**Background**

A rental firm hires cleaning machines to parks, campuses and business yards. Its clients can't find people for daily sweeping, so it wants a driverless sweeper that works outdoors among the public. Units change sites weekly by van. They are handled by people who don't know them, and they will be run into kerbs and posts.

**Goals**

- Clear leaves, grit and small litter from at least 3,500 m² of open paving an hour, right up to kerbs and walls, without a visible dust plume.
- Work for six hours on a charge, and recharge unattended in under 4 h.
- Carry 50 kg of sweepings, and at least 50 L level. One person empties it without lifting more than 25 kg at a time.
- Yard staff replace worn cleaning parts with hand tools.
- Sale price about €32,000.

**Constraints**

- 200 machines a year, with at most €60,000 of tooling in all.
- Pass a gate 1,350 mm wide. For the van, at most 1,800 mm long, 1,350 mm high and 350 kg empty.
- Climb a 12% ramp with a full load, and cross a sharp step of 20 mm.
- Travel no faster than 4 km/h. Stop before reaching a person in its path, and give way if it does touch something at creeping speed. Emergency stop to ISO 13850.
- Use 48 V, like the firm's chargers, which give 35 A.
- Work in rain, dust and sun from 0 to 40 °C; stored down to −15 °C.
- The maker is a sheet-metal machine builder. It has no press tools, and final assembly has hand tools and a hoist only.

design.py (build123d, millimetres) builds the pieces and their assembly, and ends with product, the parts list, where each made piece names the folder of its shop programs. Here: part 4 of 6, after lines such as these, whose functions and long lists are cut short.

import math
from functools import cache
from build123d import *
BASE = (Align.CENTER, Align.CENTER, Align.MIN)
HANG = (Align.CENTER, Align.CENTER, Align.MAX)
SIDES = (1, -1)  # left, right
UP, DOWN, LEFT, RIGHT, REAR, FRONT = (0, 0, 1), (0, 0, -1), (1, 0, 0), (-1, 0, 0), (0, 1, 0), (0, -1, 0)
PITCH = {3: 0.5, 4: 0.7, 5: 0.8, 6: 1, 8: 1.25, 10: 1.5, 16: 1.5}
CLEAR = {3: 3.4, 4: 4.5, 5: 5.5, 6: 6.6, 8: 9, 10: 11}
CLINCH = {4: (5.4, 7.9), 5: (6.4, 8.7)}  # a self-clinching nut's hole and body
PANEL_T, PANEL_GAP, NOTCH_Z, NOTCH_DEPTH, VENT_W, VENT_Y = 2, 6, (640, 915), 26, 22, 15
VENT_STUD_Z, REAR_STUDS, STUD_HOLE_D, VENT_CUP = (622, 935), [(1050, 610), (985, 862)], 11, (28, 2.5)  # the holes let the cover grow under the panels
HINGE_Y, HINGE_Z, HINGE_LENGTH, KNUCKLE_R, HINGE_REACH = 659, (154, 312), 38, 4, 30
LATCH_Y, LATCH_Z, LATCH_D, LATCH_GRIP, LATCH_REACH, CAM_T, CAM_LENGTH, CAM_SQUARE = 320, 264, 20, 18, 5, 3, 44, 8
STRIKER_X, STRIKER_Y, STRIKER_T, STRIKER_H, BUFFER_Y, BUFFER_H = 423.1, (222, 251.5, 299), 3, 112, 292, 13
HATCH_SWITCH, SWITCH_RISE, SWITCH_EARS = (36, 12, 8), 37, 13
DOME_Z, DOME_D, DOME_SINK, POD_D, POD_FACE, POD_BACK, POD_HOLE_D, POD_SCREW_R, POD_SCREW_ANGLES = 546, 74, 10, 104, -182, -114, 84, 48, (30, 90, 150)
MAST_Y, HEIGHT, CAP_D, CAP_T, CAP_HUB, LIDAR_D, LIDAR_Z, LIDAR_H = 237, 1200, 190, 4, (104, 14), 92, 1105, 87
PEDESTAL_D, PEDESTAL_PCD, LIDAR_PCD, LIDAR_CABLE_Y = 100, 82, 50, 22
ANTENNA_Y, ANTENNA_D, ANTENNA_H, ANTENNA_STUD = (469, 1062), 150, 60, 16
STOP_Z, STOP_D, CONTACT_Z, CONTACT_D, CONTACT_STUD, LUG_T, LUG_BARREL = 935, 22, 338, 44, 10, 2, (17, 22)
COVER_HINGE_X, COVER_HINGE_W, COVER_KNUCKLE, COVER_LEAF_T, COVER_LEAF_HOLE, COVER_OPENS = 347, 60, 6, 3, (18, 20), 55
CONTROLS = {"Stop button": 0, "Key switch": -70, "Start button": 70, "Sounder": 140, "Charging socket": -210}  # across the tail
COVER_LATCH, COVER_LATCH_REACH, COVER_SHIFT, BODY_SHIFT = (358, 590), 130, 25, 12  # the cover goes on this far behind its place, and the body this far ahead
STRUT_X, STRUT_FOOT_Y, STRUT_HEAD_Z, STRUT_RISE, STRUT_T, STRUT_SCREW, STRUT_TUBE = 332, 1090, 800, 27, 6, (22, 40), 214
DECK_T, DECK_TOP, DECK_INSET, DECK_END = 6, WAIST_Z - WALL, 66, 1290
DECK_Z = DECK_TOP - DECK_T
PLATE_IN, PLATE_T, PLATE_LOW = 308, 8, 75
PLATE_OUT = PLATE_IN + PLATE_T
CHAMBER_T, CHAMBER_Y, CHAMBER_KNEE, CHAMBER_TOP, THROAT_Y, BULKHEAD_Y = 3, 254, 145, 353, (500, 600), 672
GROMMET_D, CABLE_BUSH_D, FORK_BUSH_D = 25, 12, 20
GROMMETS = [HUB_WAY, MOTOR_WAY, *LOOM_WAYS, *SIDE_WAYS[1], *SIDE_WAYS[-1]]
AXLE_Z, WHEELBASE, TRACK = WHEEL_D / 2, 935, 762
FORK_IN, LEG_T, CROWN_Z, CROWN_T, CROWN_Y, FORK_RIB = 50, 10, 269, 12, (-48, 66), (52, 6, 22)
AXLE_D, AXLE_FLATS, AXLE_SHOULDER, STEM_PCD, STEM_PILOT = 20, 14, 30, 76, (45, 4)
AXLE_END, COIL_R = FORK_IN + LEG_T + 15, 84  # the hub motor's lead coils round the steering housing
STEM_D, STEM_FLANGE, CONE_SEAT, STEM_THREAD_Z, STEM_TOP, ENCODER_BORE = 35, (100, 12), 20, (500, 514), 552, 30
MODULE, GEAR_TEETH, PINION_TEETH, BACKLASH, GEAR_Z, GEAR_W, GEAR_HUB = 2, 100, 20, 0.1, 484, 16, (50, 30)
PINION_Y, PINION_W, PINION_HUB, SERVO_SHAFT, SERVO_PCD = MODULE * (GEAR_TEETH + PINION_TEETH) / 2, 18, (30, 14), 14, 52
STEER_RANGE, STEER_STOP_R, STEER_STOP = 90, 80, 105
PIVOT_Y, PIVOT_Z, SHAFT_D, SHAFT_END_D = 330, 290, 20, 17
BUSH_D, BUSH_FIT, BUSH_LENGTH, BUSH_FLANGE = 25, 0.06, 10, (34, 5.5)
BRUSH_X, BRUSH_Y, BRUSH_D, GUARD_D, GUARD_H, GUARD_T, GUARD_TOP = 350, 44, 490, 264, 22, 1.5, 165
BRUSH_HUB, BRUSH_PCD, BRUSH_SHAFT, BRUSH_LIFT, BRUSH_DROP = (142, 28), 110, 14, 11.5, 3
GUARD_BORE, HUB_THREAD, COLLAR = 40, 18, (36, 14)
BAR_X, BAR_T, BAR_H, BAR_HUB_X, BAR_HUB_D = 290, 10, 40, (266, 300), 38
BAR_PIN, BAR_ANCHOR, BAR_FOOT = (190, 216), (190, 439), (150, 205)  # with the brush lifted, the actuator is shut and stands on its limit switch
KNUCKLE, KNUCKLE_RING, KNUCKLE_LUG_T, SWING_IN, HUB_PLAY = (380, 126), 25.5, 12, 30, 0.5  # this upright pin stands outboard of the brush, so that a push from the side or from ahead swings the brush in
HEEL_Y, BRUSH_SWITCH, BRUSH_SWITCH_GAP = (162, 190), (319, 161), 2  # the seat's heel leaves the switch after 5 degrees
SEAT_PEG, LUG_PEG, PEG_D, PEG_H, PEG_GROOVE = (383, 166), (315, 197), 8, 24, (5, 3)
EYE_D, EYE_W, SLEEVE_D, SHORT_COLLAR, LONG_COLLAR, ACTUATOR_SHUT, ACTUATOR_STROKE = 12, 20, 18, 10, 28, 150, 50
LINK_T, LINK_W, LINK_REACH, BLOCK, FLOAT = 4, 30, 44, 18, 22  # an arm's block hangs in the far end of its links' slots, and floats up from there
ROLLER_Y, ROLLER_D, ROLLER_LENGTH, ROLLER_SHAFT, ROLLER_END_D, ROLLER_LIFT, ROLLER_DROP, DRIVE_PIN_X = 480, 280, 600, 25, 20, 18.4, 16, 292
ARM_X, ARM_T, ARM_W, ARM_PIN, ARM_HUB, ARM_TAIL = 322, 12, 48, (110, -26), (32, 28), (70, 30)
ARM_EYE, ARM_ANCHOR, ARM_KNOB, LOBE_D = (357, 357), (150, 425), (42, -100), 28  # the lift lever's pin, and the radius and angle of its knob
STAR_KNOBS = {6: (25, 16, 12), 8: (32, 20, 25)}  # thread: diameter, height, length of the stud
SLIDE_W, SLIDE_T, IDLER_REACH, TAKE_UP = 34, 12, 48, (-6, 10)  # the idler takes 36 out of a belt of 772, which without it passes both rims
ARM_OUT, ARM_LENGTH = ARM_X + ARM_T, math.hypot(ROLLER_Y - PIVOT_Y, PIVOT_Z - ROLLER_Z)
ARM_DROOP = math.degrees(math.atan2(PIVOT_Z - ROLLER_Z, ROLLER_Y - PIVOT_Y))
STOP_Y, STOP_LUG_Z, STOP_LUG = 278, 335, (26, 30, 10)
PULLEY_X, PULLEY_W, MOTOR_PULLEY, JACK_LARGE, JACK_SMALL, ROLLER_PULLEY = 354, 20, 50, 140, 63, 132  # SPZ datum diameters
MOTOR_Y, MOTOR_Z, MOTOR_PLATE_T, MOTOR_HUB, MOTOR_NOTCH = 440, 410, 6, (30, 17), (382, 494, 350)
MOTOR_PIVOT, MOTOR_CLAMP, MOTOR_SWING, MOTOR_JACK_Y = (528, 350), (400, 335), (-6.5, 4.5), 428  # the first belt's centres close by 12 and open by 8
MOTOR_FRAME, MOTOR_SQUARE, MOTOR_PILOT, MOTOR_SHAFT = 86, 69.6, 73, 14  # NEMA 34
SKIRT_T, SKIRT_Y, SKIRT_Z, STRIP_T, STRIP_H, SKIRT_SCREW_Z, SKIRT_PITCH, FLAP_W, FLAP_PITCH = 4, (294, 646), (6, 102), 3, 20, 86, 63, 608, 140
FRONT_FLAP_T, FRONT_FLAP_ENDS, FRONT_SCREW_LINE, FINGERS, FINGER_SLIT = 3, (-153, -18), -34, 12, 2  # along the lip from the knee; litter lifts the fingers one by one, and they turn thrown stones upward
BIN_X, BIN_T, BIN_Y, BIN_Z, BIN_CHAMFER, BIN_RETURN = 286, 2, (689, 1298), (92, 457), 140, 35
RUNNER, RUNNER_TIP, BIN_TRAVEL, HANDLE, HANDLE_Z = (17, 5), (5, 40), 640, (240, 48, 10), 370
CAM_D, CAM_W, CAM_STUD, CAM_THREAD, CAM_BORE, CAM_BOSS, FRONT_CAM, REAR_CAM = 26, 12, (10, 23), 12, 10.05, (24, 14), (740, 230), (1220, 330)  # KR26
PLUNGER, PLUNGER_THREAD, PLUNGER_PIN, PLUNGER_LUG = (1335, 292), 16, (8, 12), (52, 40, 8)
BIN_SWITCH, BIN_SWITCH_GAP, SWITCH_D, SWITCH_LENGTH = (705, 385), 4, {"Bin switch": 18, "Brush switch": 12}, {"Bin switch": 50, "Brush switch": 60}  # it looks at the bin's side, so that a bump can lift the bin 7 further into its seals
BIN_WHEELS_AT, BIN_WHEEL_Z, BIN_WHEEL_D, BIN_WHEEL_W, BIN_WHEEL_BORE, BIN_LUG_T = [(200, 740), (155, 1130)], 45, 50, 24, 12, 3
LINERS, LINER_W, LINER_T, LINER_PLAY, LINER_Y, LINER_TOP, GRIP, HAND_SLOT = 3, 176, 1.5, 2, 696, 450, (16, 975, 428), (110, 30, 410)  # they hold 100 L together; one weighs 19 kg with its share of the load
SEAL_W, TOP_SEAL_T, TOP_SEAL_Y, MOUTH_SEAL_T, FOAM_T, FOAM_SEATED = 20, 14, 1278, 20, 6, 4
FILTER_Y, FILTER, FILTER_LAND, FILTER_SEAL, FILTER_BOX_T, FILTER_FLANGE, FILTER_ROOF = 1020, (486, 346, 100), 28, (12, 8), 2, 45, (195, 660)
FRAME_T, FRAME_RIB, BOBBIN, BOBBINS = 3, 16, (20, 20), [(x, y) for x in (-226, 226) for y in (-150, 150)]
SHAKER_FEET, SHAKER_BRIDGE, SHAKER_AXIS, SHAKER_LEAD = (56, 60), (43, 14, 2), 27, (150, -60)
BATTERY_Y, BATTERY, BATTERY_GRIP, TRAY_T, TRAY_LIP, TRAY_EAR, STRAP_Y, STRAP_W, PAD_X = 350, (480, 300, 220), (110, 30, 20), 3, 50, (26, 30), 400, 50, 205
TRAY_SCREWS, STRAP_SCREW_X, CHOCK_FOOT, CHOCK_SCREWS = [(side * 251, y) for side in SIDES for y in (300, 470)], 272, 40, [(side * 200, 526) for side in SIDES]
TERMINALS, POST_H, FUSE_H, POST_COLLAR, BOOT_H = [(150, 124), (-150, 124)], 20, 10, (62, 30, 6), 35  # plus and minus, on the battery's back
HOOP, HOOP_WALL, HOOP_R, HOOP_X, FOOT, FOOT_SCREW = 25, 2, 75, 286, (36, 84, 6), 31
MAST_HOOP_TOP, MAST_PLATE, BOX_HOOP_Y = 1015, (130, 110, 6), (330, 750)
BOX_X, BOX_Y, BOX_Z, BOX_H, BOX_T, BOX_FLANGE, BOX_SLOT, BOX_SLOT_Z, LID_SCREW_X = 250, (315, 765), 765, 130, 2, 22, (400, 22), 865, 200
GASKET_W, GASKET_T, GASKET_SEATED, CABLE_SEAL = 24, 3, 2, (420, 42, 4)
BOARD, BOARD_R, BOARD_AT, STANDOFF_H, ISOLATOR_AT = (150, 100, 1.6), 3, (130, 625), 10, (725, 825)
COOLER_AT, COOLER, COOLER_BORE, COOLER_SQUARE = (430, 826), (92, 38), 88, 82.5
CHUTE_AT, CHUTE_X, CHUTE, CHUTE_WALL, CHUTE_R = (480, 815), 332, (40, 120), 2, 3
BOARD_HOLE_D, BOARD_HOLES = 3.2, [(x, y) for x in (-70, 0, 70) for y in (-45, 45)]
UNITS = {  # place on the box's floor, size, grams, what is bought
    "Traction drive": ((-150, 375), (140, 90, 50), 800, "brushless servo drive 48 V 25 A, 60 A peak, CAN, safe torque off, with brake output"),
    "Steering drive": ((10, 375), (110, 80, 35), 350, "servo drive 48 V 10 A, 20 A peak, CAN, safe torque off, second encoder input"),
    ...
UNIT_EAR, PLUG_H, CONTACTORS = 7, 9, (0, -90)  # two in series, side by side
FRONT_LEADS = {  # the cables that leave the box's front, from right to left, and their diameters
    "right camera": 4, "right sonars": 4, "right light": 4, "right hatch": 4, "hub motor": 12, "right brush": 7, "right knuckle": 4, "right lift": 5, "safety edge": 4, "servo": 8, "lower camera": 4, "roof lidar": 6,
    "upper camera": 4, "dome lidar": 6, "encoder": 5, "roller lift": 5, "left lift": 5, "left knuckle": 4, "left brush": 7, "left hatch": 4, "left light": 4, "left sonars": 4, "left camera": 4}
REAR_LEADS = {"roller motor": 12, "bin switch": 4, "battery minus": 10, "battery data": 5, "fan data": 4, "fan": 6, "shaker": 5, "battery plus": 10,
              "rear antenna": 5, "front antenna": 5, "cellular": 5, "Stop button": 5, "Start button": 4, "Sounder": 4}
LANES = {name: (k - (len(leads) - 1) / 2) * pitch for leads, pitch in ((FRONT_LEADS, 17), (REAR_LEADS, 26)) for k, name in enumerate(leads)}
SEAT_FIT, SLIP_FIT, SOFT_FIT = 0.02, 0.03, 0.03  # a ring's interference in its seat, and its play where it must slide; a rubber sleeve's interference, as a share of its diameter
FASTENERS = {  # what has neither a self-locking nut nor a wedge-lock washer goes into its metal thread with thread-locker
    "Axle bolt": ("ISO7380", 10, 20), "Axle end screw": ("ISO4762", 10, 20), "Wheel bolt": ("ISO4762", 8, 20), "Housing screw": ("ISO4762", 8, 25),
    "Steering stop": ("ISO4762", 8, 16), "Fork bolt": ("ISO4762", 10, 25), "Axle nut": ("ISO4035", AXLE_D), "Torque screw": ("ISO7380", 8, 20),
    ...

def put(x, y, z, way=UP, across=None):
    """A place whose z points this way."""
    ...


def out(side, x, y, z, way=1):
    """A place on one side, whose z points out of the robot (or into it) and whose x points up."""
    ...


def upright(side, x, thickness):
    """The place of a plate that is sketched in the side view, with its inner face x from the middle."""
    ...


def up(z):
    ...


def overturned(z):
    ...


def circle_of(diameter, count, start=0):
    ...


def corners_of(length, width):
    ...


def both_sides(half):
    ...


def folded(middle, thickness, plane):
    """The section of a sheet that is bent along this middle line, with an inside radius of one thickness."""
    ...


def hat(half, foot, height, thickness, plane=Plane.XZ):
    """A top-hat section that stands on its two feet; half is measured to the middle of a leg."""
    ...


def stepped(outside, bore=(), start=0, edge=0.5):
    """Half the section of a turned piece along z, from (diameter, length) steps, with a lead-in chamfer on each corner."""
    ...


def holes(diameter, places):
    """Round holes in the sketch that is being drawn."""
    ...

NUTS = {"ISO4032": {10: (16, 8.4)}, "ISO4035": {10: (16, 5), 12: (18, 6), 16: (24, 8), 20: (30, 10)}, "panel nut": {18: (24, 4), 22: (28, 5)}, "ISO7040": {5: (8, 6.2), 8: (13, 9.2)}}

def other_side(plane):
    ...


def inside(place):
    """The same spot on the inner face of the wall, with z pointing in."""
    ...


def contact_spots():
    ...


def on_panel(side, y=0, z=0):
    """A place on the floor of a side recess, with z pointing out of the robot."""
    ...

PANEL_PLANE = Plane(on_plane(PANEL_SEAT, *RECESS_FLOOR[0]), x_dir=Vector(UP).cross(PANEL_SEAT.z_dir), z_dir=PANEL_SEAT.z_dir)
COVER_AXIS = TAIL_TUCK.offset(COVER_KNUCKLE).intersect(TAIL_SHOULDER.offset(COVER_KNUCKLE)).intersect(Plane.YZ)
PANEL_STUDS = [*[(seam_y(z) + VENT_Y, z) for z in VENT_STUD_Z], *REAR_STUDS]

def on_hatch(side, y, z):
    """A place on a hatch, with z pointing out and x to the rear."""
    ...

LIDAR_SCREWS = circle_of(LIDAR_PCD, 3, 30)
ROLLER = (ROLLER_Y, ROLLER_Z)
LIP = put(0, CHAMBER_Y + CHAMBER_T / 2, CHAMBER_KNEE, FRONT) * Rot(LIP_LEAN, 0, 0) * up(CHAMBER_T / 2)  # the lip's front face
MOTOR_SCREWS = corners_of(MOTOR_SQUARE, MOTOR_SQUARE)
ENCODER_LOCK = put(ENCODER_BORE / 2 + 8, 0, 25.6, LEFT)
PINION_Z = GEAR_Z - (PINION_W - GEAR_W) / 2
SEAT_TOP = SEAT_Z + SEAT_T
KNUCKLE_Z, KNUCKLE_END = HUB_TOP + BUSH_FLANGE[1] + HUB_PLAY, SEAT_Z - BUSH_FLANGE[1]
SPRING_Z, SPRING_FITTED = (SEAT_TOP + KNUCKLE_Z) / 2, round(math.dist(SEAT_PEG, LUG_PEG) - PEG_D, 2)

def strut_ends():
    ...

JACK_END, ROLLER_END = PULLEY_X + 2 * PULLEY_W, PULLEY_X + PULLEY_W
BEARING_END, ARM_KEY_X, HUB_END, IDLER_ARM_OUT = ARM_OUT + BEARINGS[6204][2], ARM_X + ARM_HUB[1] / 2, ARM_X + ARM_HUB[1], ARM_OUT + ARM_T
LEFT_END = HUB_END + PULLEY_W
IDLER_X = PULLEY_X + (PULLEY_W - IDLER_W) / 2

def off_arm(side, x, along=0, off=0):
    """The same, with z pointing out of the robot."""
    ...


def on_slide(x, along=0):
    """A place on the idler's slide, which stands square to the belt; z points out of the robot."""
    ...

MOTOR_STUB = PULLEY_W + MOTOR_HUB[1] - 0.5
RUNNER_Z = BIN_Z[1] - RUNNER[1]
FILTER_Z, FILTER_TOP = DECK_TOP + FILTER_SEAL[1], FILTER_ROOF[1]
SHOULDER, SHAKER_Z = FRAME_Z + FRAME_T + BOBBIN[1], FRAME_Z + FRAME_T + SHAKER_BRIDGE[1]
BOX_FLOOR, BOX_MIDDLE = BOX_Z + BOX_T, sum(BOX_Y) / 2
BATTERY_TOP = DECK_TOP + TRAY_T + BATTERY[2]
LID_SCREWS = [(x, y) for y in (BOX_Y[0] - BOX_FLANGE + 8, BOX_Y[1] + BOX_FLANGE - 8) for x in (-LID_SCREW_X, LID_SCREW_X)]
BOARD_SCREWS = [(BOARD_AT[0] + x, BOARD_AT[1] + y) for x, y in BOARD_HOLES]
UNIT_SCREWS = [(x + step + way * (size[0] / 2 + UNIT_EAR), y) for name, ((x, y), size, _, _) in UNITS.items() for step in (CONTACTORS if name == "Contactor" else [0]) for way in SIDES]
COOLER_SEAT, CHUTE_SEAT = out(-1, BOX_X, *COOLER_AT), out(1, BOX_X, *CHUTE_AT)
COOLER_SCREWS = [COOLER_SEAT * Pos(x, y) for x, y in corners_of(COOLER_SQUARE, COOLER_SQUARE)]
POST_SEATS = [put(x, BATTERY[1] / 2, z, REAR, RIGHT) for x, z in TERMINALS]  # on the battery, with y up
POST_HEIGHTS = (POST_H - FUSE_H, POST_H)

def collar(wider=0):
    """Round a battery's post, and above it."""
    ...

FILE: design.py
@cache
def make_terminal_boot():
    """Grips the post's collar."""
    with BuildPart() as boot:
        extrude(collar(4), BOOT_H, UP)
        extrude(collar(-SOFT_FIT * POST_COLLAR[1]), BOOT_H - 2, UP, mode=Mode.SUBTRACT)
        with Locations(put(0, POST_COLLAR[0], POST_H + 5, REAR)):
            Hole(REAR_LEADS["battery plus"] / 2, POST_COLLAR[1])
    return boot.part


def make_battery_tray():
    """The battery slides on it against its lip."""
    front, ears = -(BATTERY[1] + TRAY_T) / 2 - 0.5, [(x, y - BATTERY_Y) for x, y in TRAY_SCREWS]
    with BuildPart() as tray:
        extrude(folded([(front, TRAY_LIP), (front, TRAY_T / 2), (BATTERY[1] / 2 - 1, TRAY_T / 2)], TRAY_T, Plane.YZ), BATTERY[0] / 2, both=True)
        with BuildSketch():
            with Locations(*ears):
                RectangleRounded(*TRAY_EAR, 2)
            holes(CLEAR[6], ears)
        extrude(amount=TRAY_T)
    return tray.part


def make_battery_chock():
    """Screwed down behind the battery."""
    back = (BATTERY[1] + TRAY_T) / 2 + 0.5
    with BuildPart() as chock:
        extrude(folded([(back, TRAY_LIP), (back, TRAY_T / 2), (back + CHOCK_FOOT, TRAY_T / 2)], TRAY_T, Plane.YZ), BATTERY[0] / 2, both=True)
        with Locations(*[(x, y - BATTERY_Y) for x, y in CHOCK_SCREWS]):
            Hole(CLEAR[6] / 2)
    return chock.part


def make_battery_strap():
    with BuildPart() as strap:
        extrude(hat((BATTERY[0] + TRAY_T) / 2 + 0.5, STRAP_SCREW_X + 14, BATTERY_TOP + FOAM_SEATED + TRAY_T - DECK_TOP, TRAY_T), STRAP_W / 2, both=True)
        with Locations((-STRAP_SCREW_X, 0), (STRAP_SCREW_X, 0)):
            Hole(CLEAR[6] / 2)
    return strap.part


def make_battery_pad():
    with BuildPart() as pad:
        Box(STRAP_W, STRAP_W, FOAM_T, align=HANG)
    return pad.part


def hoop_height(top):
    return top - HOOP / 2 - DECK_TOP - FOOT[2]


def make_hoop(top):
    with BuildPart() as hoop:
        with BuildLine(Plane.XZ) as path:
            FilletPolyline(*both_sides([(HOOP_X, 0), (HOOP_X, hoop_height(top))]), radius=HOOP_R)
        with BuildSketch():
            with Locations((HOOP_X, 0)):
                RectangleRounded(HOOP, HOOP, 3)
                RectangleRounded(HOOP - 2 * HOOP_WALL, HOOP - 2 * HOOP_WALL, 1, mode=Mode.SUBTRACT)
        sweep(path=path.line)
    return hoop.part


def make_mast_hoop():
    return make_hoop(MAST_HOOP_TOP)


def make_box_hoop():
    return make_hoop(BOX_Z)


def make_hoop_foot():
    with BuildPart() as foot:
        with BuildSketch():
            RectangleRounded(*FOOT[:2], 5)
            holes(CLEAR[6], [(0, -FOOT_SCREW), (0, FOOT_SCREW)])
            holes(9, [(0, 0)])  # vents the tube
        extrude(amount=FOOT[2])
    return foot.part


def make_mast_plate():
    with BuildPart() as plate:
        with BuildSketch():
            RectangleRounded(*MAST_PLATE[:2], 10)
            holes(CLEAR[6], circle_of(PEDESTAL_PCD, 4, 45))
            holes(CABLE_BUSH_D, [(0, LIDAR_CABLE_Y)])
        extrude(amount=MAST_PLATE[2])
    return plate.part


def make_box_tray():
    with BuildPart() as tray:
        extrude(folded(both_sides([(BOX_X - BOX_T / 2, BOX_H), (BOX_X - BOX_T / 2, BOX_T / 2)]), BOX_T, Plane.XZ.offset(-BOX_Y[1])), BOX_Y[1] - BOX_Y[0])
        with Locations(*UNIT_SCREWS):
            Hole(CLINCH[4][0] / 2)
        with Locations(*BOARD_SCREWS):
            Hole(2.1)
        for diameter, places in ((STOP_D + 0.5, [out(1, BOX_X, *ISOLATOR_AT)]), (COOLER_BORE, [COOLER_SEAT]), (CLINCH[4][0], COOLER_SCREWS)):
            with Locations(*[up(-BOX_Z) * place for place in places]):
                Hole(diameter / 2, BOX_T)
        with BuildSketch(Plane(up(-BOX_Z) * CHUTE_SEAT)):
            RectangleRounded(*[size - 2 * CHUTE_WALL for size in CHUTE], CHUTE_R)
        extrude(amount=-BOX_T, mode=Mode.SUBTRACT)
    return tray.part


def make_box_end():
    """With the slot that the cables pass, and a flange for the lid."""
    with BuildPart() as end:
        extrude(folded([(BOX_T / 2, 0), (BOX_T / 2, BOX_H - BOX_T / 2), (BOX_FLANGE, BOX_H - BOX_T / 2)], BOX_T, Plane.YZ), BOX_X, both=True)
        with BuildSketch(Plane(put(0, BOX_T, BOX_SLOT_Z - BOX_Z, REAR))):
            SlotOverall(*BOX_SLOT)
        extrude(amount=-BOX_T, mode=Mode.SUBTRACT)
        with Locations(*[(x, BOX_FLANGE - 8, BOX_H) for x in (-LID_SCREW_X, LID_SCREW_X)]):
            Hole(CLINCH[4][0] / 2, BOX_T)
    return end.part


def make_cable_seal(leads, way):
    """Shuts a slot of the box round its cables; way is that of its x in the robot."""
    with BuildPart() as seal:  # without the slit that leads each cable into its hole
        with BuildSketch():
            RectangleRounded(*CABLE_SEAL[:2], 5)
            for name, diameter in leads.items():
                holes(diameter, [(way * LANES[name], 0)])
        extrude(amount=CABLE_SEAL[2])
    return seal.part


def make_front_seal():
    return make_cable_seal(FRONT_LEADS, -1)


def make_rear_seal():
    return make_cable_seal(REAR_LEADS, 1)


def make_lid_gasket():
    width, length = 2 * BOX_X + 1, BOX_Y[1] - BOX_Y[0] + 2 * BOX_FLANGE
    with BuildPart() as gasket:
        with BuildSketch():
            RectangleRounded(width, length, 3)
            RectangleRounded(width - 2 * GASKET_W, length - 2 * GASKET_W, 5, mode=Mode.SUBTRACT)
            holes(CLEAR[4], [(x, y - BOX_MIDDLE) for x, y in LID_SCREWS])
        extrude(amount=GASKET_T)
    return gasket.part


def make_box_lid():
    half = BOX_X + BOX_T / 2 + 2.5
    with BuildPart() as lid:
        extrude(folded(both_sides([(half, -14), (half, BOX_T / 2)]), BOX_T, Plane.XZ), (BOX_Y[1] - BOX_Y[0]) / 2 + BOX_FLANGE, both=True)
        with Locations(*[(x, y - BOX_MIDDLE) for x, y in LID_SCREWS]):
            Hole(CLEAR[4] / 2)
    return lid.part


def make_cooler():
    """A fan behind a filter mat and a slatted cap; its wheel is left out, and it blows toward -z."""
    side, depth = COOLER
    with BuildPart() as cooler:
        with BuildSketch():
            RectangleRounded(side, side, 4)
            holes(CLEAR[4], corners_of(COOLER_SQUARE, COOLER_SQUARE))
        extrude(amount=depth)
        Cylinder(COOLER_BORE / 2, depth - 3, align=BASE, mode=Mode.SUBTRACT)
        with Locations(up(depth)), GridLocations(10, 0, 7, 1):
            Box(8, 64, 4, align=HANG, mode=Mode.SUBTRACT)
        Cylinder(19, 25, align=BASE)
        with PolarLocations(COOLER_BORE / 4, 4, 45):
            Box(COOLER_BORE / 2 + 4, 4, 3, align=BASE)
    return cooler.part


def make_chute(length):
    """One leg of the mitred tube from the box to the deck."""
    with BuildPart() as chute:
        with BuildSketch():
            RectangleRounded(*CHUTE, CHUTE_R)
            RectangleRounded(*[size - 2 * CHUTE_WALL for size in CHUTE], CHUTE_R - CHUTE_WALL, mode=Mode.SUBTRACT)
        extrude(amount=length + CHUTE[0])
        split(bisect_by=Plane((0, 0, length), z_dir=(-1, 0, 1)), keep=Keep.BOTTOM)
    return chute.part


def make_unit(name):
    """A bought electrical unit with two ears; the larger ones have fins."""
    length, width, height = UNITS[name][1]
    with BuildPart() as unit:
        Box(length, width, height, align=BASE)
        with BuildSketch():
            RectangleRounded(length + 4 * UNIT_EAR, min(width, 40), 3)
            holes(CLEAR[4], [(way * (length / 2 + UNIT_EAR), 0) for way in SIDES])
        extrude(amount=2)
        if length > 100:
            with Locations((0, 0, height)), GridLocations(12, 0, int(length / 12) - 2, 1):
                Box(7, width - 30, 8, align=HANG, mode=Mode.SUBTRACT)
    return unit.part


def unit(name):
    return Pos(*UNITS[name][0], BOX_FLOOR) * make_unit(name)


def make_isolator():
    with BuildPart() as switch:
        revolve(stepped([(STOP_D, 48), (46, 12)], start=-48), Axis.Z)
        with Locations((0, 0, 12)):
            Box(44, 10, 16, align=BASE)
    return switch.part


def make_controller_board():
    with BuildPart() as board:
        with BuildSketch():
            RectangleRounded(*BOARD[:2], BOARD_R)
            holes(BOARD_HOLE_D, BOARD_HOLES)
        extrude(amount=BOARD[2])
    return board.part


# ================================================================ places of the copies

def plumb(points, z, way=UP):
    return [put(x, y, z, way) for x, y in points]


def flanks(x, points, way=1):
    """The same places on the left, then on the right."""
    return [out(side, x, y, z, way) for side in SIDES for y, z in points]


def toward(x, start, end, short=0, across=LEFT):
    """The places of a case's eye and of its rod's eye, which stands so far short of the end."""
    way = Vector(0, start[0] - end[0], start[1] - end[1])
    return [Plane((x, *point), x_dir=across, z_dir=way).location * up(back) for point, back in ((start, 0), (end, short))]


PIVOT, REAR_AXLE, MOTOR = (PIVOT_Y, PIVOT_Z), (WHEELBASE, AXLE_Z), (MOTOR_Y, MOTOR_Z)
EYE_OFF = SHORT_COLLAR + EYE_W / 2 + 0.2
ACTUATORS = [toward(x, *ends, LINK_REACH, RIGHT) for x, ends in (*[(side * (BAR_X - EYE_OFF), (BAR_ANCHOR, BAR_PIN)) for side in SIDES], (ARM_OUT + EYE_OFF, (ARM_ANCHOR, ARM_EYE)))]
LINKS = [rod * Plane((0, 0, 0), x_dir=DOWN, z_dir=way).location for (_, rod), way in zip(ACTUATORS, (LEFT, RIGHT, RIGHT))]  # z points away from the arm
KNUCKLES = [put(side * KNUCKLE[0], KNUCKLE[1], 0) for side in SIDES]
SPRINGS = [put(side * SEAT_PEG[0], SEAT_PEG[1], SPRING_Z, (side * (LUG_PEG[0] - SEAT_PEG[0]), LUG_PEG[1] - SEAT_PEG[1], 0), UP) * Rot(0, 0, 90) * up(PEG_D / 2) for side in SIDES]
BRUSH_SWITCHES = [put(side * BRUSH_SWITCH[0], BRUSH_SWITCH[1], SEAT_TOP + BRUSH_SWITCH_GAP, DOWN) for side in SIDES]
STRUTS = [toward(side * STRUT_X, *strut_ends()[::-1]) for side in SIDES]
ROD_SLEEVES = [*flanks(BAR_X, [BAR_PIN], -1), out(1, ARM_OUT, *ARM_EYE)]
ANCHOR_SLEEVES = [*flanks(PLATE_IN, [BAR_ANCHOR], -1), out(1, PLATE_OUT, *ARM_ANCHOR)]
STRUT_SLEEVES = [out(side, STRUT_X - EYE_W / 2 - SHORT_COLLAR, *end) for end in strut_ends() for side in SIDES]
PIN_ENDS = [*[place * up(SHORT_COLLAR + EYE_W + 0.4) for place in ROD_SLEEVES + STRUT_SLEEVES], *[place * up(LONG_COLLAR + EYE_W + 0.4) for place in ANCHOR_SLEEVES]]
BRUSHES = [Location((side * BRUSH_X, BRUSH_Y, 0), (0, 0, 90 + 90 * side)) for side in SIDES]
PINION = Location((0, PINION_Y, PINION_Z), (0, 0, 180 / PINION_TEETH))
COLLARS = flanks(BAR_HUB_X[0] - BUSH_FLANGE[1] - COLLAR[1] - 0.5, [PIVOT])
SHAFT_ENDS = [off_arm(1, LEFT_END), off_arm(-1, JACK_END), off_arm(-1, ROLLER_END, ARM_LENGTH), *[place * overturned(KNUCKLE_END) for place in KNUCKLES]]
FIRST_BELT = upright(1, -PULLEY_X - 1.5 * PULLEY_W, 0) * Location((*PIVOT, 0), (0, 0, math.degrees(math.atan2(MOTOR_Z - PIVOT_Z, MOTOR_Y - PIVOT_Y))))
FLAPS = [LIP, put(0, BULKHEAD_Y + CHAMBER_T, 0, REAR, RIGHT)]
FLAP_LINES = [(place * Pos(0, z), thickness) for place, z, thickness in zip(FLAPS, (FRONT_SCREW_LINE, SKIRT_SCREW_Z), (FRONT_FLAP_T, SKIRT_T))]
MOTOR_FIXINGS = [out(-1, PULLEY_X + MOTOR_PLATE_T, *point) for point in (MOTOR_PIVOT, MOTOR_CLAMP)]
STOP_X, MOTOR_FOOT = PLATE_OUT + STOP_LUG[0] / 2, MOTOR_Z - MOTOR_FRAME / 2
CARRIERS = [off_arm(1, IDLER_ARM_OUT, ARM_LENGTH), off_arm(-1, ARM_OUT, ARM_LENGTH)]
STOP_TIP = PIVOT_Z + ARM_TAIL[1] / 2 / math.cos(math.radians(ROLLER_DROP)) + (PIVOT_Y - STOP_Y + 5) * math.tan(math.radians(ROLLER_DROP))
PLUNGERS = flanks(BIN_X + BIN_T, [PLUNGER], -1)
CAMS = [*flanks(BIN_X + BIN_T + 4, [FRONT_CAM]), *flanks(PLATE_IN, [REAR_CAM], -1)]  # two on the bin, two on the chassis
SWITCH_FACE = out(-1, BIN_X + BIN_T + BIN_SWITCH_GAP, *BIN_SWITCH, -1)
LINER_X = [(k - (LINERS - 1) / 2) * (LINER_W + LINER_PLAY) for k in range(LINERS)]
HATCH_SWITCHES = flanks(STRIKER_X + STRIKER_T, [(BUFFER_Y, LATCH_Z + SWITCH_RISE)])
BATTERY_SEAT = Pos(0, BATTERY_Y, DECK_TOP + TRAY_T)
POSTS = [BATTERY_SEAT * seat * up(POST_H) for seat in POST_SEATS]
LUGS = [inside(place) * up(NUTS["ISO4032"][CONTACT_STUD][1]) for place in contact_spots()]
LATCHES = [*[on_hatch(side, LATCH_Y, LATCH_Z) for side in SIDES], put(*COVER_LATCH, DECK_Z, DOWN, FRONT)]
HATCH_HINGES = [on_hatch(side, HINGE_Y, z) for side in SIDES for z in HINGE_Z]
BIN_WHEELS = [put(side * x, y, BIN_WHEEL_Z, (side, 0, 0)) for x, y in BIN_WHEELS_AT for side in SIDES]
BIN_FORK_HALF = BIN_WHEEL_W / 2 + BIN_LUG_T + 1
PANELS = [PANEL_PLANE.location, Plane(other_side(PANEL_PLANE).origin, x_dir=-other_side(PANEL_PLANE).x_dir, z_dir=-other_side(PANEL_PLANE).z_dir).location * up(-PANEL_T)]
PANEL_FIXINGS = [on_panel(side, *stud) for side in SIDES for stud in PANEL_STUDS]
PANEL_WASHERS = [inside(place) * up(VENT_CUP[1] if k % len(PANEL_STUDS) < 2 else 0) for k, place in enumerate(PANEL_FIXINGS)]
VENT_CUPS = [Plane(inside(low).position, x_dir=high.position - low.position, z_dir=inside(low).z_axis.direction).location for low, high in (PANEL_FIXINGS[:2], PANEL_FIXINGS[4:6])]
BOX_ENDS = [Location((0, BOX_Y[0], BOX_Z), (0, 0, 180)), Pos(0, BOX_Y[1], BOX_Z)]
ISOLATOR = out(1, BOX_X, *ISOLATOR_AT)
CAP = Pos(0, MAST_Y, HEIGHT - CAP_T - CAP_HUB[1])
DOME = put(0, POD_BACK - 4, DOME_Z, FRONT)


# ================================================================ the product

def copies(name, count=1, first=1):
    return [f"{name}-{k}" for k in range(first, first + count)]


def one(number, *names):
    return [f"{name}-{number}" for name in names]


def share(side, name, count=1):
    """One side's copies: the left ones come first."""
    return copies(name, count, 1 if side > 0 else 1 + count)


def of_side(side, *names):
    return one(1 if side > 0 else 2, *names)


def joined(kind, first, *others):
    return [[other, first, kind] for other in others]


def thread(size, start, end, male=False, pitch=None):
    return {"male": male, "d": size, "pitch": pitch or PITCH[size], "from": start, "to": end}


def face_threads(size, places, depth):
    return [thread(size, [x, y, 0], [x, y, depth]) for x, y in places]


def hinge(name, on, moves, at, axis, *limits, **more):
    return {"name": name, "type": "hinge", "on": on, "moves": moves, "at": list(at), "axis": list(axis), **({"range": list(limits)} if limits else {}), **more}


def slide(name, on, moves, at, axis, *limits, **more):
    return {**hinge(name, on, moves, at, axis, *limits, **more), "type": "slide"}


def z_of(place):
    return list(place.z_axis.direction)


def fit(names, way=None, travel=80, **more):
    return {"put": [names] if isinstance(names, str) else names, **({"from": list(way), "travel": travel} if way else {}), **more}


def fit_each(name, places, travel=60, first=1, then=lambda x: []):
    """Copies that each come along their own axis; then gives the rest of the way out, from a copy's x."""
    return [fit(f"{name}-{k}", path=[[travel * c for c in z_of(place)], *then(place.position.X)]) for k, place in enumerate(places, first)]


def group(name, steps, way=None, travel=80, **more):
    return [{"group": name, "steps": steps}, fit("@" + name, way, travel, **more)]


def outward(side):
    return side, 0, 0


def shaft_end(number):
    return [f"Shaft end washer-{number}", f"Lock washer-{number + 8}", f"Shaft end screw-{number}"]


HAND = {1: "left", -1: "right"}
BLACK, GREY, ZINC = "black paint", "#4c4d50 paint", "zinc steel"
MADE = [  # material, finish, pieces
    ("mild steel S235", BLACK, ["Deck", "Doubler", "Side plate", "Cross tube", "Nose rib", "Chamber", "Bulkhead", "Motor plate", "Bin rail", "Keeper", "Edge plate", "Stop lug", "Striker", "Fork crown", "Fork leg", "Fork rib",
                                "Brush bar", "Bar hub", "Knuckle lug", "Knuckle pin", "Spring peg", "Motor seat", "Seat web", "Seat gusset", "Brush guard", "Roller arm", "Lift lever", "Idler arm", "Arm hub",
                                "Baffle", "Skirt strip", "Flap strip", "Belt guard", "Guard wall", "Belt case", "Case cheek", "Bridge", "Bridge end", "Filter box", "Filter box end", "Shaker frame", "Shaker bridge",
                                "Battery tray", "Battery chock", "Battery strap", "Hoop foot", "Mast hoop", "Mast plate", "Box hoop", "Box tray", "Box end", "Box lid", "Chute", "Chute neck", "Left hinge post", "Right hinge post", "Strut foot"]),
    ("mild steel S235", GREY, ["Hatch"]),
    ("steel C45", ZINC, ["Stub axle", "Stem", "Cross shaft", "Roller shaft", "Steering gear", "Pinion"]),
    ("free-cutting steel 11SMnPb30", ZINC, ["Wheel hub", "Bearing carrier", "Roller pulley", "Jack pulley", "Motor pulley", "Set collar", "Axle spacer", "Roller sleeve", "Pulley spacer", "Jack spacer",
                                           "Hub spacer", "Motor spacer", "Idler spacer", "Short sleeve", "Long sleeve", "Bin sleeve", "Cam spacer", "Short limiter", "Long limiter"]),
    ("mild steel S235", ZINC, ["Steering housing", "Lift link", "Idler slide", "Guard post", "Axle end washer", "Shaft end washer", "Motor end washer"]),
    ("alloy steel 42CrMo4", BLACK, ["Torque arm"]),
    ("spring steel", ZINC, ["Arm spring"]),
    ("stainless steel 304", "stainless steel", ["Bin tub", "Bin side", "Bin front", "Bin runner", "Bin handle", "Bin rib", "Bin lug", "Bin ramp", "Cam boss", "Plunger lug"]),
    ("aluminium 6061-T6", BLACK, ["Brush hub", "Pedestal", "Lidar cap", "Liner grip"]),
    ("aluminium 5052-H32", "#55565a paint", ["Side panel"]),
    ("aluminium 5052-H32", BLACK, ["Liner", "Liner side"]),
    ("phosphor bronze", "bronze", ["Bush"]),
    ("brass C360", "nickel", ["Charging contact"]),
    ("HDPE", "#1b1b1d plastic", ["Hood", "Rear cover"]),
    ("HDPE", "#4c4d50 plastic", ["Lower body"]),
    ("PA12", "#1b1b1d plastic", ["Dome pod", "Camera pod", "Duct", "Vent cup", "Slide block"]),
    ("TPE", "#1b1b1d plastic", ["Plinth"]),
    ("TPU", "#19d3e6 plastic", ["Left lens", "Right lens"]),
    ("rubber NR", "black rubber", ["Side skirt", "Flap", "Front flap"]),
    ("foam", "black foam", ["Mouth seal", "Filter seal", "Duct seal", "Lid gasket", "Front cable seal", "Rear cable seal"]),
    ("FR4", "green plastic", ["Controller board"]),
]
BOUGHT = [  # what is bought, finish, material, and each of its pieces with its grams; a unit of many materials is given the chief one
    ("geared hub motor 48 V 800 W, 10 inch solid tyre, with encoder, spring brake with hand release, and a 12 mm lead", "black rubber", "steel", {"Hub motor": 7500, "Front wheel": 6500}),
    ("solid rubber wheel 254 x 82 on a steel disc, 300 kg", "black rubber", "steel", {"Rear wheel": 6000}),
    ("servo motor 48 V 200 W with planetary gearbox 25:1", BLACK, "steel", {"Steering servo": 2300, "Servo shaft": 200}),
    ("hollow shaft absolute encoder 14 bit, 24 V, CAN", "aluminium", "aluminium", {"Encoder": 220, "Encoder rotor": 80}),
    ("brushless planetary gear motor 48 V 90 W, 30:1, frame 60, IP65", BLACK, "steel", {"Brush motor": 2100, "Brush shaft": 150}),
    ("brushless motor 48 V 800 W 3000 rpm, NEMA 34", BLACK, "steel", {"Roller motor": 4300, "Roller motor shaft": 500}),
    ("linear actuator 24 V 1000 N, stroke 50, self-locking, with potentiometer and limit switches", BLACK, "aluminium", {"Actuator": 950, "Actuator rod": 150}),
    ("brushless fan motor 48 V 150 W with impeller, housing and controller, CAN", "#303033 plastic", "PP", {"Fan": 2400, "Fan wheel": 400}),
    ("vibration motor 24 V 30 W, 140 N at 3000 rpm", "aluminium", "aluminium", {"Shaker": 700, "Shaker rotor": 225}),
    ("gas strut 150 N with eyes, damped both ways", BLACK, "steel", {"Gas strut": 260, "Strut rod": 170}),
    ("cone of a taper roller bearing 30207, with its rollers", "steel", "bearing steel 100Cr6", {"Stem bearing cone": 210}),
    ("cup of a taper roller bearing 30207", "steel", "bearing steel 100Cr6", {"Stem bearing cup": 110}),
    *[(f"ball bearing {number}-2RS", "steel", "bearing steel 100Cr6", {f"{name} inner": inner, f"{name} outer": outer})
      for name, number, inner, outer in (("Wheel bearing", 6205, 45, 83), ("Roller bearing", 6204, 36, 70), ("Jack bearing", 6003, 14, 25))],
    ("flat idler pulley 60 x 16 on a sealed ball bearing, bore 10", ZINC, "steel", {"Idler inner": 15, "Idler outer": 135}),
    ("index plunger M16 x 1.5, pin 8 x 12, with rest position", "stainless steel", "stainless steel 303", {"Plunger": 45, "Plunger pin": 35}),
    ("inductive safety switch M18 x 1, 50 long, 24 V, range 12 mm on all metals (factor 1)", "nickel", "brass C360", {"Bin switch": 55}),
    ("panel nut M18 x 1", "nickel", "brass C360", {"Bin switch nut": 8}),
    ("inductive safety switch M12 x 1, 60 long, 24 V, range 4 mm", "nickel", "brass C360", {"Brush switch": 35}),
    ("flat inductive safety switch 36 x 12, 24 V, range 4 mm", "yellow plastic", "PA6", {"Hatch switch": 15}),
    ("hollow safety edge 30 x 50, 30 mm of overtravel, for the edge of a 4 mm plate, with 8.2 kOhm end resistor", "black rubber", "rubber EPDM", {"Safety edge": 650}),
    ("cam follower KR26, sealed, stud M10 x 1", "steel", "bearing steel 100Cr6", {"Cam stud": 35, "Cam roller": 25}),
    ("rubber bobbin 20 x 20, two M6 threads, 45 Shore", "black rubber", "rubber", {"Bobbin": 16}),
    ("terminal fuse 58 V 100 A, breaks 2 kA, for an M8 post", "black plastic", "copper", {"Terminal fuse": 15}),
    ("insulating shoulder bush for M8, 10.3 x 11, flange 18 x 2, glass-epoxy", "#c9c27a plastic", "FR4", {"Fuse insulator": 2}),
    ("ring lug M10 for 25 mm2", "tin", "copper", {"Fuse lug": 15}),
    ("ring lug M8 for 25 mm2", "tin", "copper", {"Battery lug": 14}),
    ("push-on terminal boot", "black rubber", "rubber", {"Terminal boot": 18}),
    ("wedge-lock washer pair M8, 13.5 x 2.5", ZINC, "steel", {"Lock washer": 2}),
    ("wedge-lock washer pair M20, 30.7 x 3", "blackened steel", "steel", {"Axle washer": 9}),
    ("heavy washer M5, 15 x 2, DIN 7349", ZINC, "steel", {"Wide washer": 2.4}),
    ("right-angled ring lug M10 for 10 mm2", "tin", "copper", {"Cable lug": 12}),
    ("self-adhesive sponge rubber D-profile 20 x 14, 616 long", "black foam", "foam", {"Top seal": 40}),
    ("self-adhesive sponge rubber D-profile 20 x 14, 573 long", "black foam", "foam", {"Side seal": 37}),
    ("push-on edge seal for a 5 mm wall, with a sponge rubber pad 14 x 6", "black foam", "foam", {"Seam seal": 110}),
    ("self-adhesive sponge rubber pad 50 x 50 x 6", "black foam", "foam", {"Battery pad": 4}),
    ("weld-on hinge 38 mm, cranked", GREY, "mild steel S235", {"Hatch hinge": 55, "Hatch hinge leaf": 20}),
    ("butt hinge 60 x 56", BLACK, "stainless steel 304", {"Cover hinge": 70, "Cover hinge leaf": 50}),
    ("quarter-turn latch with knob and detent, M20 x 1.5, grip 18", "black plastic", "zinc", {"Latch": 30, "Latch knob": 45}),
    ("quarter-turn latch with knob and detent, M20 x 1.5, grip 18, with a 130 mm extension", "black plastic", "zinc", {"Cover latch": 110, "Cover knob": 130}),
    ("latch cam 44 mm with ramps, square 8", ZINC, "steel", {"Latch cam": 18}),
    ("star knob 25 mm with a stud M6 x 12", "black plastic", "steel", {"Small knob": 12}),
    ("star knob 32 mm with a stud M8 x 25", "black plastic", "steel", {"Arm knob": 28}),
    ("side brush 490 mm, polypropylene bristles on a plastic disc", "black plastic", "PP", {"Side brush": 1900}),
    ("roller brush 280 x 600, polypropylene bristles", "black plastic", "PP", {"Roller brush": 5500}),
    ("cogged V-belt XPZ 772", "black rubber", "rubber", {"Roller belt": 55}),
    ("cogged V-belt XPZ 637", "black rubber", "rubber", {"Motor belt": 45}),
    ("shaft seal 45 x 72 x 8", "black rubber", "rubber NBR", {"Stem seal": 25}),
    ("locknut KM7 M35 x 1.5, self-locking", ZINC, "steel", {"Locknut": 55}),
    ("parallel key DIN 6885 10 x 8 x 20", "steel", "steel C45", {"Gear key": 11}),
    ("parallel key DIN 6885 5 x 5 x 25", "steel", "steel C45", {"Arm key": 5}),
    ("parallel key DIN 6885 6 x 6 x 16", "steel", "steel C45", {"Pulley key": 4}),
    ("nylon wheel 50 x 24, bore 12", "#6a6b6e plastic", "PA6", {"Bin wheel": 50}),
    ("pleated panel filter 486 x 346 x 100, 4 m2", "white plastic", "PP", {"Filter": 2400}),
    ("rubber buffer 10 x 13, self-adhesive", "black rubber", "rubber", {"Hatch buffer": 1}),
    ("rubber grommet 25 mm for 6 mm plate", "black rubber", "rubber EPDM", {"Grommet": 3}),
    ("push-in rubber cable bush 12 mm", "black rubber", "rubber EPDM", {"Cable bush": 1}),
    ("push-in rubber cable bush 12 mm, for sheet", "black rubber", "rubber EPDM", {"Roof bush": 1}),
    ("push-in rubber cable bush 20 mm, slit", "black rubber", "rubber EPDM", {"Fork bush": 2}),
    ("lithium iron phosphate battery 48 V 100 Ah, 100 A (200 A for 10 s), with protection board, thermistor, CAN, key input and a fused one-way charging port that a charger's voltage wakes", "#2d4a7a paint", "steel", {"Battery": 38000}),
    ("battery isolator switch 48 V 100 A, two poles", "red plastic", "PA6", {"Isolator": 120}),
    ("emergency stop button 22 mm, two opening contacts", "red plastic", "PA6", {"Stop button": 70}),
    ("key switch 22 mm, off and on, IP65", "black plastic", "PA6", {"Key switch": 60}),
    ("lit push button 22 mm, one closing contact, IP65", "green plastic", "PA6", {"Start button": 45}),
    ("panel sounder 22 mm, 12 V, 85 dB, IP65", "black plastic", "PA6", {"Sounder": 25}),
    ("charging socket 22 mm, two poles, 60 V 20 A, with cap, IP67", "black plastic", "PA6", {"Charging socket": 40}),
    ("filter fan 92 x 92 x 38, 24 V 7 W, 100 m3/h in free air, with washable mat", "black plastic", "PA6", {"Cooling fan": 210}),
    ("panel nut M22 x 1.5", "black plastic", "PA6", {"Switch nut": 3}),
    ("32-line lidar 12 V 12 W, Ethernet", "#3c3d41 paint", "aluminium", {"Roof lidar": 850}),
    ("hemispherical lidar 12 V 8 W, Ethernet", "#0c0c0e plastic", "aluminium", {"Dome lidar": 380}),
    # Cameras and sonars are hard units; only their sleeves, which press into the shells, are rubber
    ("camera 18 mm, 12 V 2 W, IP67, in a rubber sleeve", "#0c0c0e plastic", "rubber", {"Front camera": 30}),
    ("fisheye camera 24 mm, 12 V 2 W, IP67, in a rubber sleeve", "#0c0c0e plastic", "rubber", {"Side camera": 40}),
    ("ultrasonic sensor 24 mm, 24 V 0.5 W, LIN, in a rubber sleeve", "#2a2b2e plastic", "rubber", {"Sonar": 20}),
    ("LED strip 24 V 4 W, cyan, potted, self-adhesive", "#19d3e6 plastic", "polyurethane", {"LED strip": 35}),
    ("satellite and cellular antenna 150 mm, 5 V 0.2 W, two leads, stud M16", "#d8d8d8 plastic", "ASA", {"Antenna": 400}),
    *[(what, "aluminium" if size[0] > 85 else "black plastic", "aluminium", {name: grams}) for name, (_, size, grams, what) in UNITS.items()],
]

THREADS = {
    "Hub motor": [thread(AXLE_D, [0, 0, side * (FORK_IN + LEG_T)], [0, 0, side * AXLE_END], True, 1.5) for side in SIDES],
    "Steering servo": face_threads(5, circle_of(SERVO_PCD, 4, 45), 10),
    "Roller motor": face_threads(6, MOTOR_SCREWS, 13),
    "Roller motor shaft": [thread(5, [0, 0, -MOTOR_STUB], [0, 0, 13 - MOTOR_STUB])],
    "Roof lidar": face_threads(4, LIDAR_SCREWS, 8),
    **{name: [thread(size, [0, 0, 0], [0, 0, -STAR_KNOBS[size][2]], True)] for name, size in (("Small knob", 6), ("Arm knob", 8))},
    "Plunger": [thread(PLUNGER_THREAD, [0, 0, 0], [0, 0, 26], True)],
    **{name: [thread(SWITCH_D[name], [0, 0, 0], [0, 0, 10 - length], True, 1)] for name, length in SWITCH_LENGTH.items()},
    "Bin switch nut": [thread(SWITCH_D["Bin switch"], [0, 0, 0], [0, 0, 4], pitch=1)],
    "Dome lidar": face_threads(3, circle_of(48, 3, 90), 6),
    "Encoder rotor": [thread(3, list(ENCODER_LOCK.position), list((ENCODER_LOCK * up(-8)).position))],
    "Stop lug": face_threads(10, [(0, 0)], STOP_LUG[2]),
    "Locknut": [thread(STEM_D, [0, 0, 0], [0, 0, 8], pitch=1.5)],
    "Stem": [thread(STEM_D, [0, 0, STEM_THREAD_Z[0]], [0, 0, STEM_THREAD_Z[1]], True, 1.5)],
    **dict.fromkeys(("Latch", "Cover latch"), [thread(LATCH_D, [0, 0, 0], [0, 0, 0.1 - LATCH_GRIP], True, 1.5)]),
    **dict.fromkeys(("Latch knob", "Cover knob"), [thread(5, [0, 0, -LATCH_GRIP - CAM_T], [0, 0, 12 - LATCH_GRIP - CAM_T])]),
    "Cam stud": [thread(CAM_STUD[0], [0, 0, CAM_THREAD - CAM_STUD[1]], [0, 0, -CAM_STUD[1]], True, 1)],
    "Bobbin": [thread(6, [0, 0, end], [0, 0, end + deep]) for end, deep in ((0, 8), (BOBBIN[1], -8))],
    "Battery": [thread(8, *[list((seat * up(post - deep)).position) for deep in (0, 16)]) for seat, post in zip(POST_SEATS, POST_HEIGHTS)],
    "Antenna": [thread(ANTENNA_STUD, [0, 0, 0], [0, 0, -20], True, 2)],
    **dict.fromkeys(CONTROLS, [thread(STOP_D, [0, 0, 0], [0, 0, -42], True, 1.5)]),
    "Isolator": [thread(STOP_D, [0, 0, 0], [0, 0, -48], True, 1.5)],
    "Switch nut": [thread(STOP_D, [0, 0, 0], [0, 0, 5], pitch=1.5)],
}
PIECES = {
    **{name: {"folder": name.lower().replace(" ", "_"), "material": material, "finish": finish} for material, finish, names in MADE for name in names},
    **{name: {"bought": what, "finish": finish, "material": material, "grams": grams} for what, finish, material, parts in BOUGHT for name, grams in parts.items()},
    **{name: {"bought": f"{standard} {'' if standard in ('TAPPING', 'ISO2338') else 'M'}{'x'.join(map(str, sizes))}"} for name, (standard, *sizes) in FASTENERS.items()},
    **{name: {"bought": f"ISO4035 M{FASTENERS[name][1]}x{pitch}"} for name, pitch in (("Latch nut", 1.5), ("Axle nut", 1.5), ("Plunger nut", 1.5), ("Brush switch nut", 1), ("Cam nut", 1))},
}
for piece, threads in THREADS.items():
    PIECES[piece]["threads"] = threads
for piece in ("Axle bolt", "Wheel bolt", "Fork bolt", "Axle nut", "Torque screw", "Gearhead screw", "Hinge screw", "Axle end screw", "Cap set screw"):
    PIECES[piece]["finish"] = "blackened steel"
PIECES["Latch knob"]["finish"] = "chrome"

FORK = ["Fork crown-1", *copies("Fork leg", 2), *copies("Fork rib", 2)]
BIN = [*one(1, "Bin tub", "Bin front", "Bin handle"), *copies("Bin lug", 8), *[copy for name in ("Bin side", "Bin rib", "Bin runner", "Bin ramp", "Cam boss", "Plunger lug") for copy in copies(name, 2)]]
LATCH_NAMES = ["left hatch", "right hatch", "cover"]
LATCH_UNITS = [one(1, "Latch", "Latch knob"), one(2, "Latch", "Latch knob"), one(1, "Cover latch", "Cover knob")]
CORNERS = ["left front", "right front", "left rear", "right rear"]
LIFT_NAMES = ["left", "right", "roller"]
PIN_SET = ("Short sleeve", "Pin washer", "Rod pin")
BODIES = {
    "chassis": ["Deck-1"],
    "fork": [*FORK, *one(1, "Stem", "Gear key", "Steering gear", "Locknut", "Encoder rotor", "Encoder set screw", "Hub motor", "Fork bush"), "Steering stop-3", *copies("Fork bolt", 4),
             *[copy for name in ("Stem bearing cone", "Torque arm", "Torque screw", "Axle washer", "Axle nut") for copy in copies(name, 2)]],
    "front wheel": ["Front wheel-1"],
    "pinion": one(1, "Pinion", "Servo shaft", "Pinion set screw"),
    "roller arms": [*one(1, "Cross shaft", "Roller arm", "Lift lever", "Idler arm", "Arm knob", "Hub spacer", "Belt case", "Case cheek", "Idler slide", "Slide washer", "Slide screw", "Idler spacer", "Idler inner", "Idler bolt", "Roller belt"),
                    *one(3, *PIN_SET), *copies("Carrier screw", 8), *copies("Lock washer", 2, 9),
                    *[copy for name in ("Arm hub", "Arm key", "Set collar", "Collar set screw", "Bearing carrier", "Roller bearing outer", "Jack spacer", "Jack bearing inner", "Shaft end washer", "Shaft end screw") for copy in copies(name, 2)]],
    "roller": [*one(1, "Roller shaft", "Drive pin", "Roller brush", "Roller sleeve", "Pulley spacer", "Pulley key", "Roller pulley"), *copies("Roller bearing inner", 2), *shaft_end(3)],
    "jack": ["Jack pulley-1", *copies("Jack bearing outer", 2)],
    "idler": ["Idler outer-1"],
    "roller rotor": one(1, "Roller motor shaft", "Motor pulley", "Motor end washer", "Motor end screw"),
    "fan wheel": ["Fan wheel-1"],
    "shaker rotor": ["Shaker rotor-1"],
    "bin": [*BIN, *copies("Liner", LINERS), *copies("Liner side", 2 * LINERS), *copies("Liner grip", LINERS), *[copy for name in ("Bin sleeve", "Bin axle", "Bin axle nut") for copy in copies(name, 4)], *[copy for name in ("Cam stud", "Cam nut", "Plunger", "Plunger nut") for copy in copies(name, 2)]],
    **{f"{name} {part}": one(k, piece) for k, name in enumerate(CORNERS, 1) for part, piece in (("bin wheel", "Bin wheel"), ("follower", "Cam roller"))},
    "cover": ["Rear cover-1", *one(1, *CONTROLS), *copies("Switch nut", len(CONTROLS), 2), *copies("Short limiter", 4, 5), *copies("Strut foot screw", 4, 5),
              *[copy for name, first in (("Strut foot", 3), ("Strut pin", 3), ("Strut nut", 3), ("Short sleeve", 6), ("Pin washer", 6)) for copy in copies(name, 2, first)],
              *copies("Wide washer", 12), *copies("Panel stud", 8), *copies("Panel nut", 8), *copies("Hinge screw", 4), *copies("Hinge nut", 4),
              *[copy for name in ("Side panel", "Vent cup", "Antenna", "Antenna nut", "Cover hinge leaf") for copy in copies(name, 2)]],
    **{f"{name} latch": [knob, *one(k, "Latch cam", "Cam washer", "Cam screw")] for k, (name, (_, knob)) in enumerate(zip(LATCH_NAMES, LATCH_UNITS), 1)},
    **{f"{name} {part}": one(k, piece) for k, name in enumerate(LIFT_NAMES, 1) for part, piece in (("actuator", "Actuator"), ("block", "Slide block"))},
    **{f"{name} rod": [*one(k, "Actuator rod", "Link screw", "Link nut"), *copies("Lift link", 2, 2 * k - 1)] for k, name in enumerate(LIFT_NAMES, 1)},
}
JOINS = [  # steel is MIG welded, the bin and its liners TIG welded
    *joined("weld", "Deck-1", *copies("Side plate", 2), "Cross tube-1", *copies("Nose rib", 2), "Doubler-1", "Bulkhead-1"),
    *joined("weld", "Side plate-2", "Guard wall-1", "Stop lug-3"),
    *joined("weld", "Lift lever-1", "Arm hub-1"),
    *joined("weld", "Roller arm-1", "Arm hub-2"),
    *joined("weld", "Belt case-1", "Case cheek-1"),
    *joined("weld", "Bridge-1", *copies("Bridge end", 2)),
    *joined("weld", "Bulkhead-1", "Chamber-1"),
    *joined("weld", "Bin tub-1", *copies("Bin side", 2), "Bin front-1", "Bin handle-1", *copies("Bin rib", 2), *copies("Plunger lug", 2)),
    *[join for k in (1, 2) for join in joined("weld", f"Bin rib-{k}", *copies("Bin lug", 4, 4 * k - 3))],
    *[join for k in range(1, LINERS + 1) for piece in one(k, "Liner", "Liner grip") for join in joined("weld", piece, *copies("Liner side", 2, 2 * k - 1))],
    *joined("rests", "Bin tub-1", *copies("Liner", LINERS)),
    *joined("weld", "Fork crown-1", *FORK[1:]),
    *joined("weld", "Filter box-1", *copies("Filter box end", 2)),
    *joined("weld", "Shaker frame-1", "Shaker bridge-1"),
    *joined("weld", "Box tray-1", *copies("Box end", 2), *copies("Box hoop", 2), "Chute neck-1"),
    *joined("weld", "Chute neck-1", "Chute-1"),
    *joined("weld", "Mast hoop-1", "Mast plate-1", *copies("Hoop foot", 2)),
    *[join for k in (1, 2) for join in joined("weld", f"Box hoop-{k}", *copies("Hoop foot", 2, 1 + 2 * k))],
    *joined("press", "Steering housing-1", *copies("Stem bearing cup", 2), "Stem seal-1"),
    *joined("press", "Stem-1", "Stem bearing cone-1"),
    *joined("press", "Pedestal-1", "Plinth-1"),
    *joined("press", "Roller shaft-1", "Drive pin-1"),
    *joined("press", "Jack pulley-1", *copies("Jack bearing outer", 2)),
    *joined("press", "Box tray-1", *copies("Standoff", len(BOARD_HOLES))),
    *joined("press", "Lower body-1", *copies("Sonar", 10)),
    *joined("press", "Hood-1", *copies("Side camera", 2)),
    *joined("press", "Camera pod-1", *copies("Front camera", 2)),
    *joined("snap", "Lower body-1", "Left lens-1", "Right lens-1"),
    *joined("snap", "Deck-1", *copies("Grommet", len(GROMMETS))),
    *joined("press", "Mast plate-1", "Cable bush-1"),
    *joined("press", "Fork crown-1", "Fork bush-1"),
    *joined("press", "Chamber-1", *copies("Flap nut", 5)),
    *joined("press", "Bulkhead-1", *copies("Flap nut", 5, 6)),
    *joined("press", "Box tray-1", *copies("Box nut", len(UNIT_SCREWS + COOLER_SCREWS), 5)),
    *joined("press", "Shaker frame-1", *copies("Bobbin stud", len(BOBBINS))),
    *joined("press", "Filter box-1", "Roof bush-1"),
    *joined("press", "Battery-1", *copies("Terminal boot", 2)),
    *joined("glue", "Deck-1", "Top seal-1", *copies("Side seal", 2), "Filter seal-1"),
    *joined("glue", "Duct-1", "Duct seal-1"),
    *joined("glue", "Edge plate-1", "Safety edge-1"),
    *joined("glue", "Box lid-1", "Lid gasket-1"),
    *joined("glue", "Box end-1", "Front cable seal-1"),
    *joined("glue", "Box end-2", "Rear cable seal-1"),
    *joined("snap", "Hood-1", "Seam seal-1"),  # it is pushed on to the edge bit by bit, and grips it without a barb
    *joined("glue", "Battery strap-1", *copies("Battery pad", 2)),
    *joined("glue", "Bulkhead-1", "Mouth seal-1"),
]
ARM_WAY = (0, math.cos(math.radians(ARM_DROOP)), -math.sin(math.radians(ARM_DROOP)))


def stroke(anchor, pin, turn):
    """How far an actuator's rod moves as its arm turns about the cross shaft."""
    swung = (Vector(0, *pin) - Vector(0, *PIVOT)).rotate(Axis.X, turn) + Vector(0, *PIVOT)
    return int(math.dist(anchor, pin) - (swung - Vector(0, *anchor)).length)


STROKES = {**{f"{hand} lift": stroke(BAR_ANCHOR, BAR_PIN, -BRUSH_LIFT) for hand in HAND.values()}, "roller lift": stroke(ARM_ANCHOR, ARM_EYE, ROLLER_LIFT)}
DROPS = {**{f"{hand} lift": stroke(BAR_ANCHOR, BAR_PIN, BRUSH_DROP) for hand in HAND.values()}, "roller lift": stroke(ARM_ANCHOR, ARM_EYE, -ROLLER_DROP)}  # to press the bristles down, and follow their wear
JOINTS = [
    hinge("steering", "chassis", "fork", (0, 0, DECK_Z), UP, -STEER_RANGE, STEER_RANGE),
    hinge("steering pinion", "chassis", "pinion", PINION.position, UP),
    hinge("traction", "fork", "front wheel", (0, 0, AXLE_Z), LEFT),
    hinge("roller swing", "chassis", "roller arms", (0, *PIVOT), LEFT, -ROLLER_DROP, ROLLER_LIFT),
    hinge("roller", "roller arms", "roller", (0, *ROLLER), RIGHT),
    hinge("jack", "roller arms", "jack", (-PULLEY_X, *PIVOT), RIGHT),
    hinge("idler", "roller arms", "idler", on_slide(IDLER_X, IDLER_REACH).position, RIGHT),
    hinge("roller rotor", "chassis", "roller rotor", (-PULLEY_X, *MOTOR), RIGHT),
    hinge("fan", "chassis", "fan wheel", (0, FILTER_Y, FILTER_TOP + 90), DOWN),
    hinge("shaker", "chassis", "shaker rotor", (0, FILTER_Y, SHAKER_Z + SHAKER_AXIS), REAR),
    slide("bin", "chassis", "bin", (0, BIN_Y[0], RUNNER_Z), REAR, 0, BIN_TRAVEL, comes_out=True, after={f"{hand} plunger": PLUNGER_PIN[1] for hand in HAND.values()}),
    *[hinge(f"{name} bin wheel", "bin", f"{name} bin wheel", place.position, LEFT) for name, place in zip(CORNERS, BIN_WHEELS)],
    *[hinge(f"{name} follower", "bin" if "front" in name else "chassis", f"{name} follower", (place * up(CAM_W / 2)).position, LEFT) for name, place in zip(CORNERS, CAMS)],
    hinge("cover", "chassis", "cover", COVER_AXIS, RIGHT, 0, COVER_OPENS, after={"cover latch": 90}, holds_by=["Gas strut-1", "Strut rod-1"]),
]
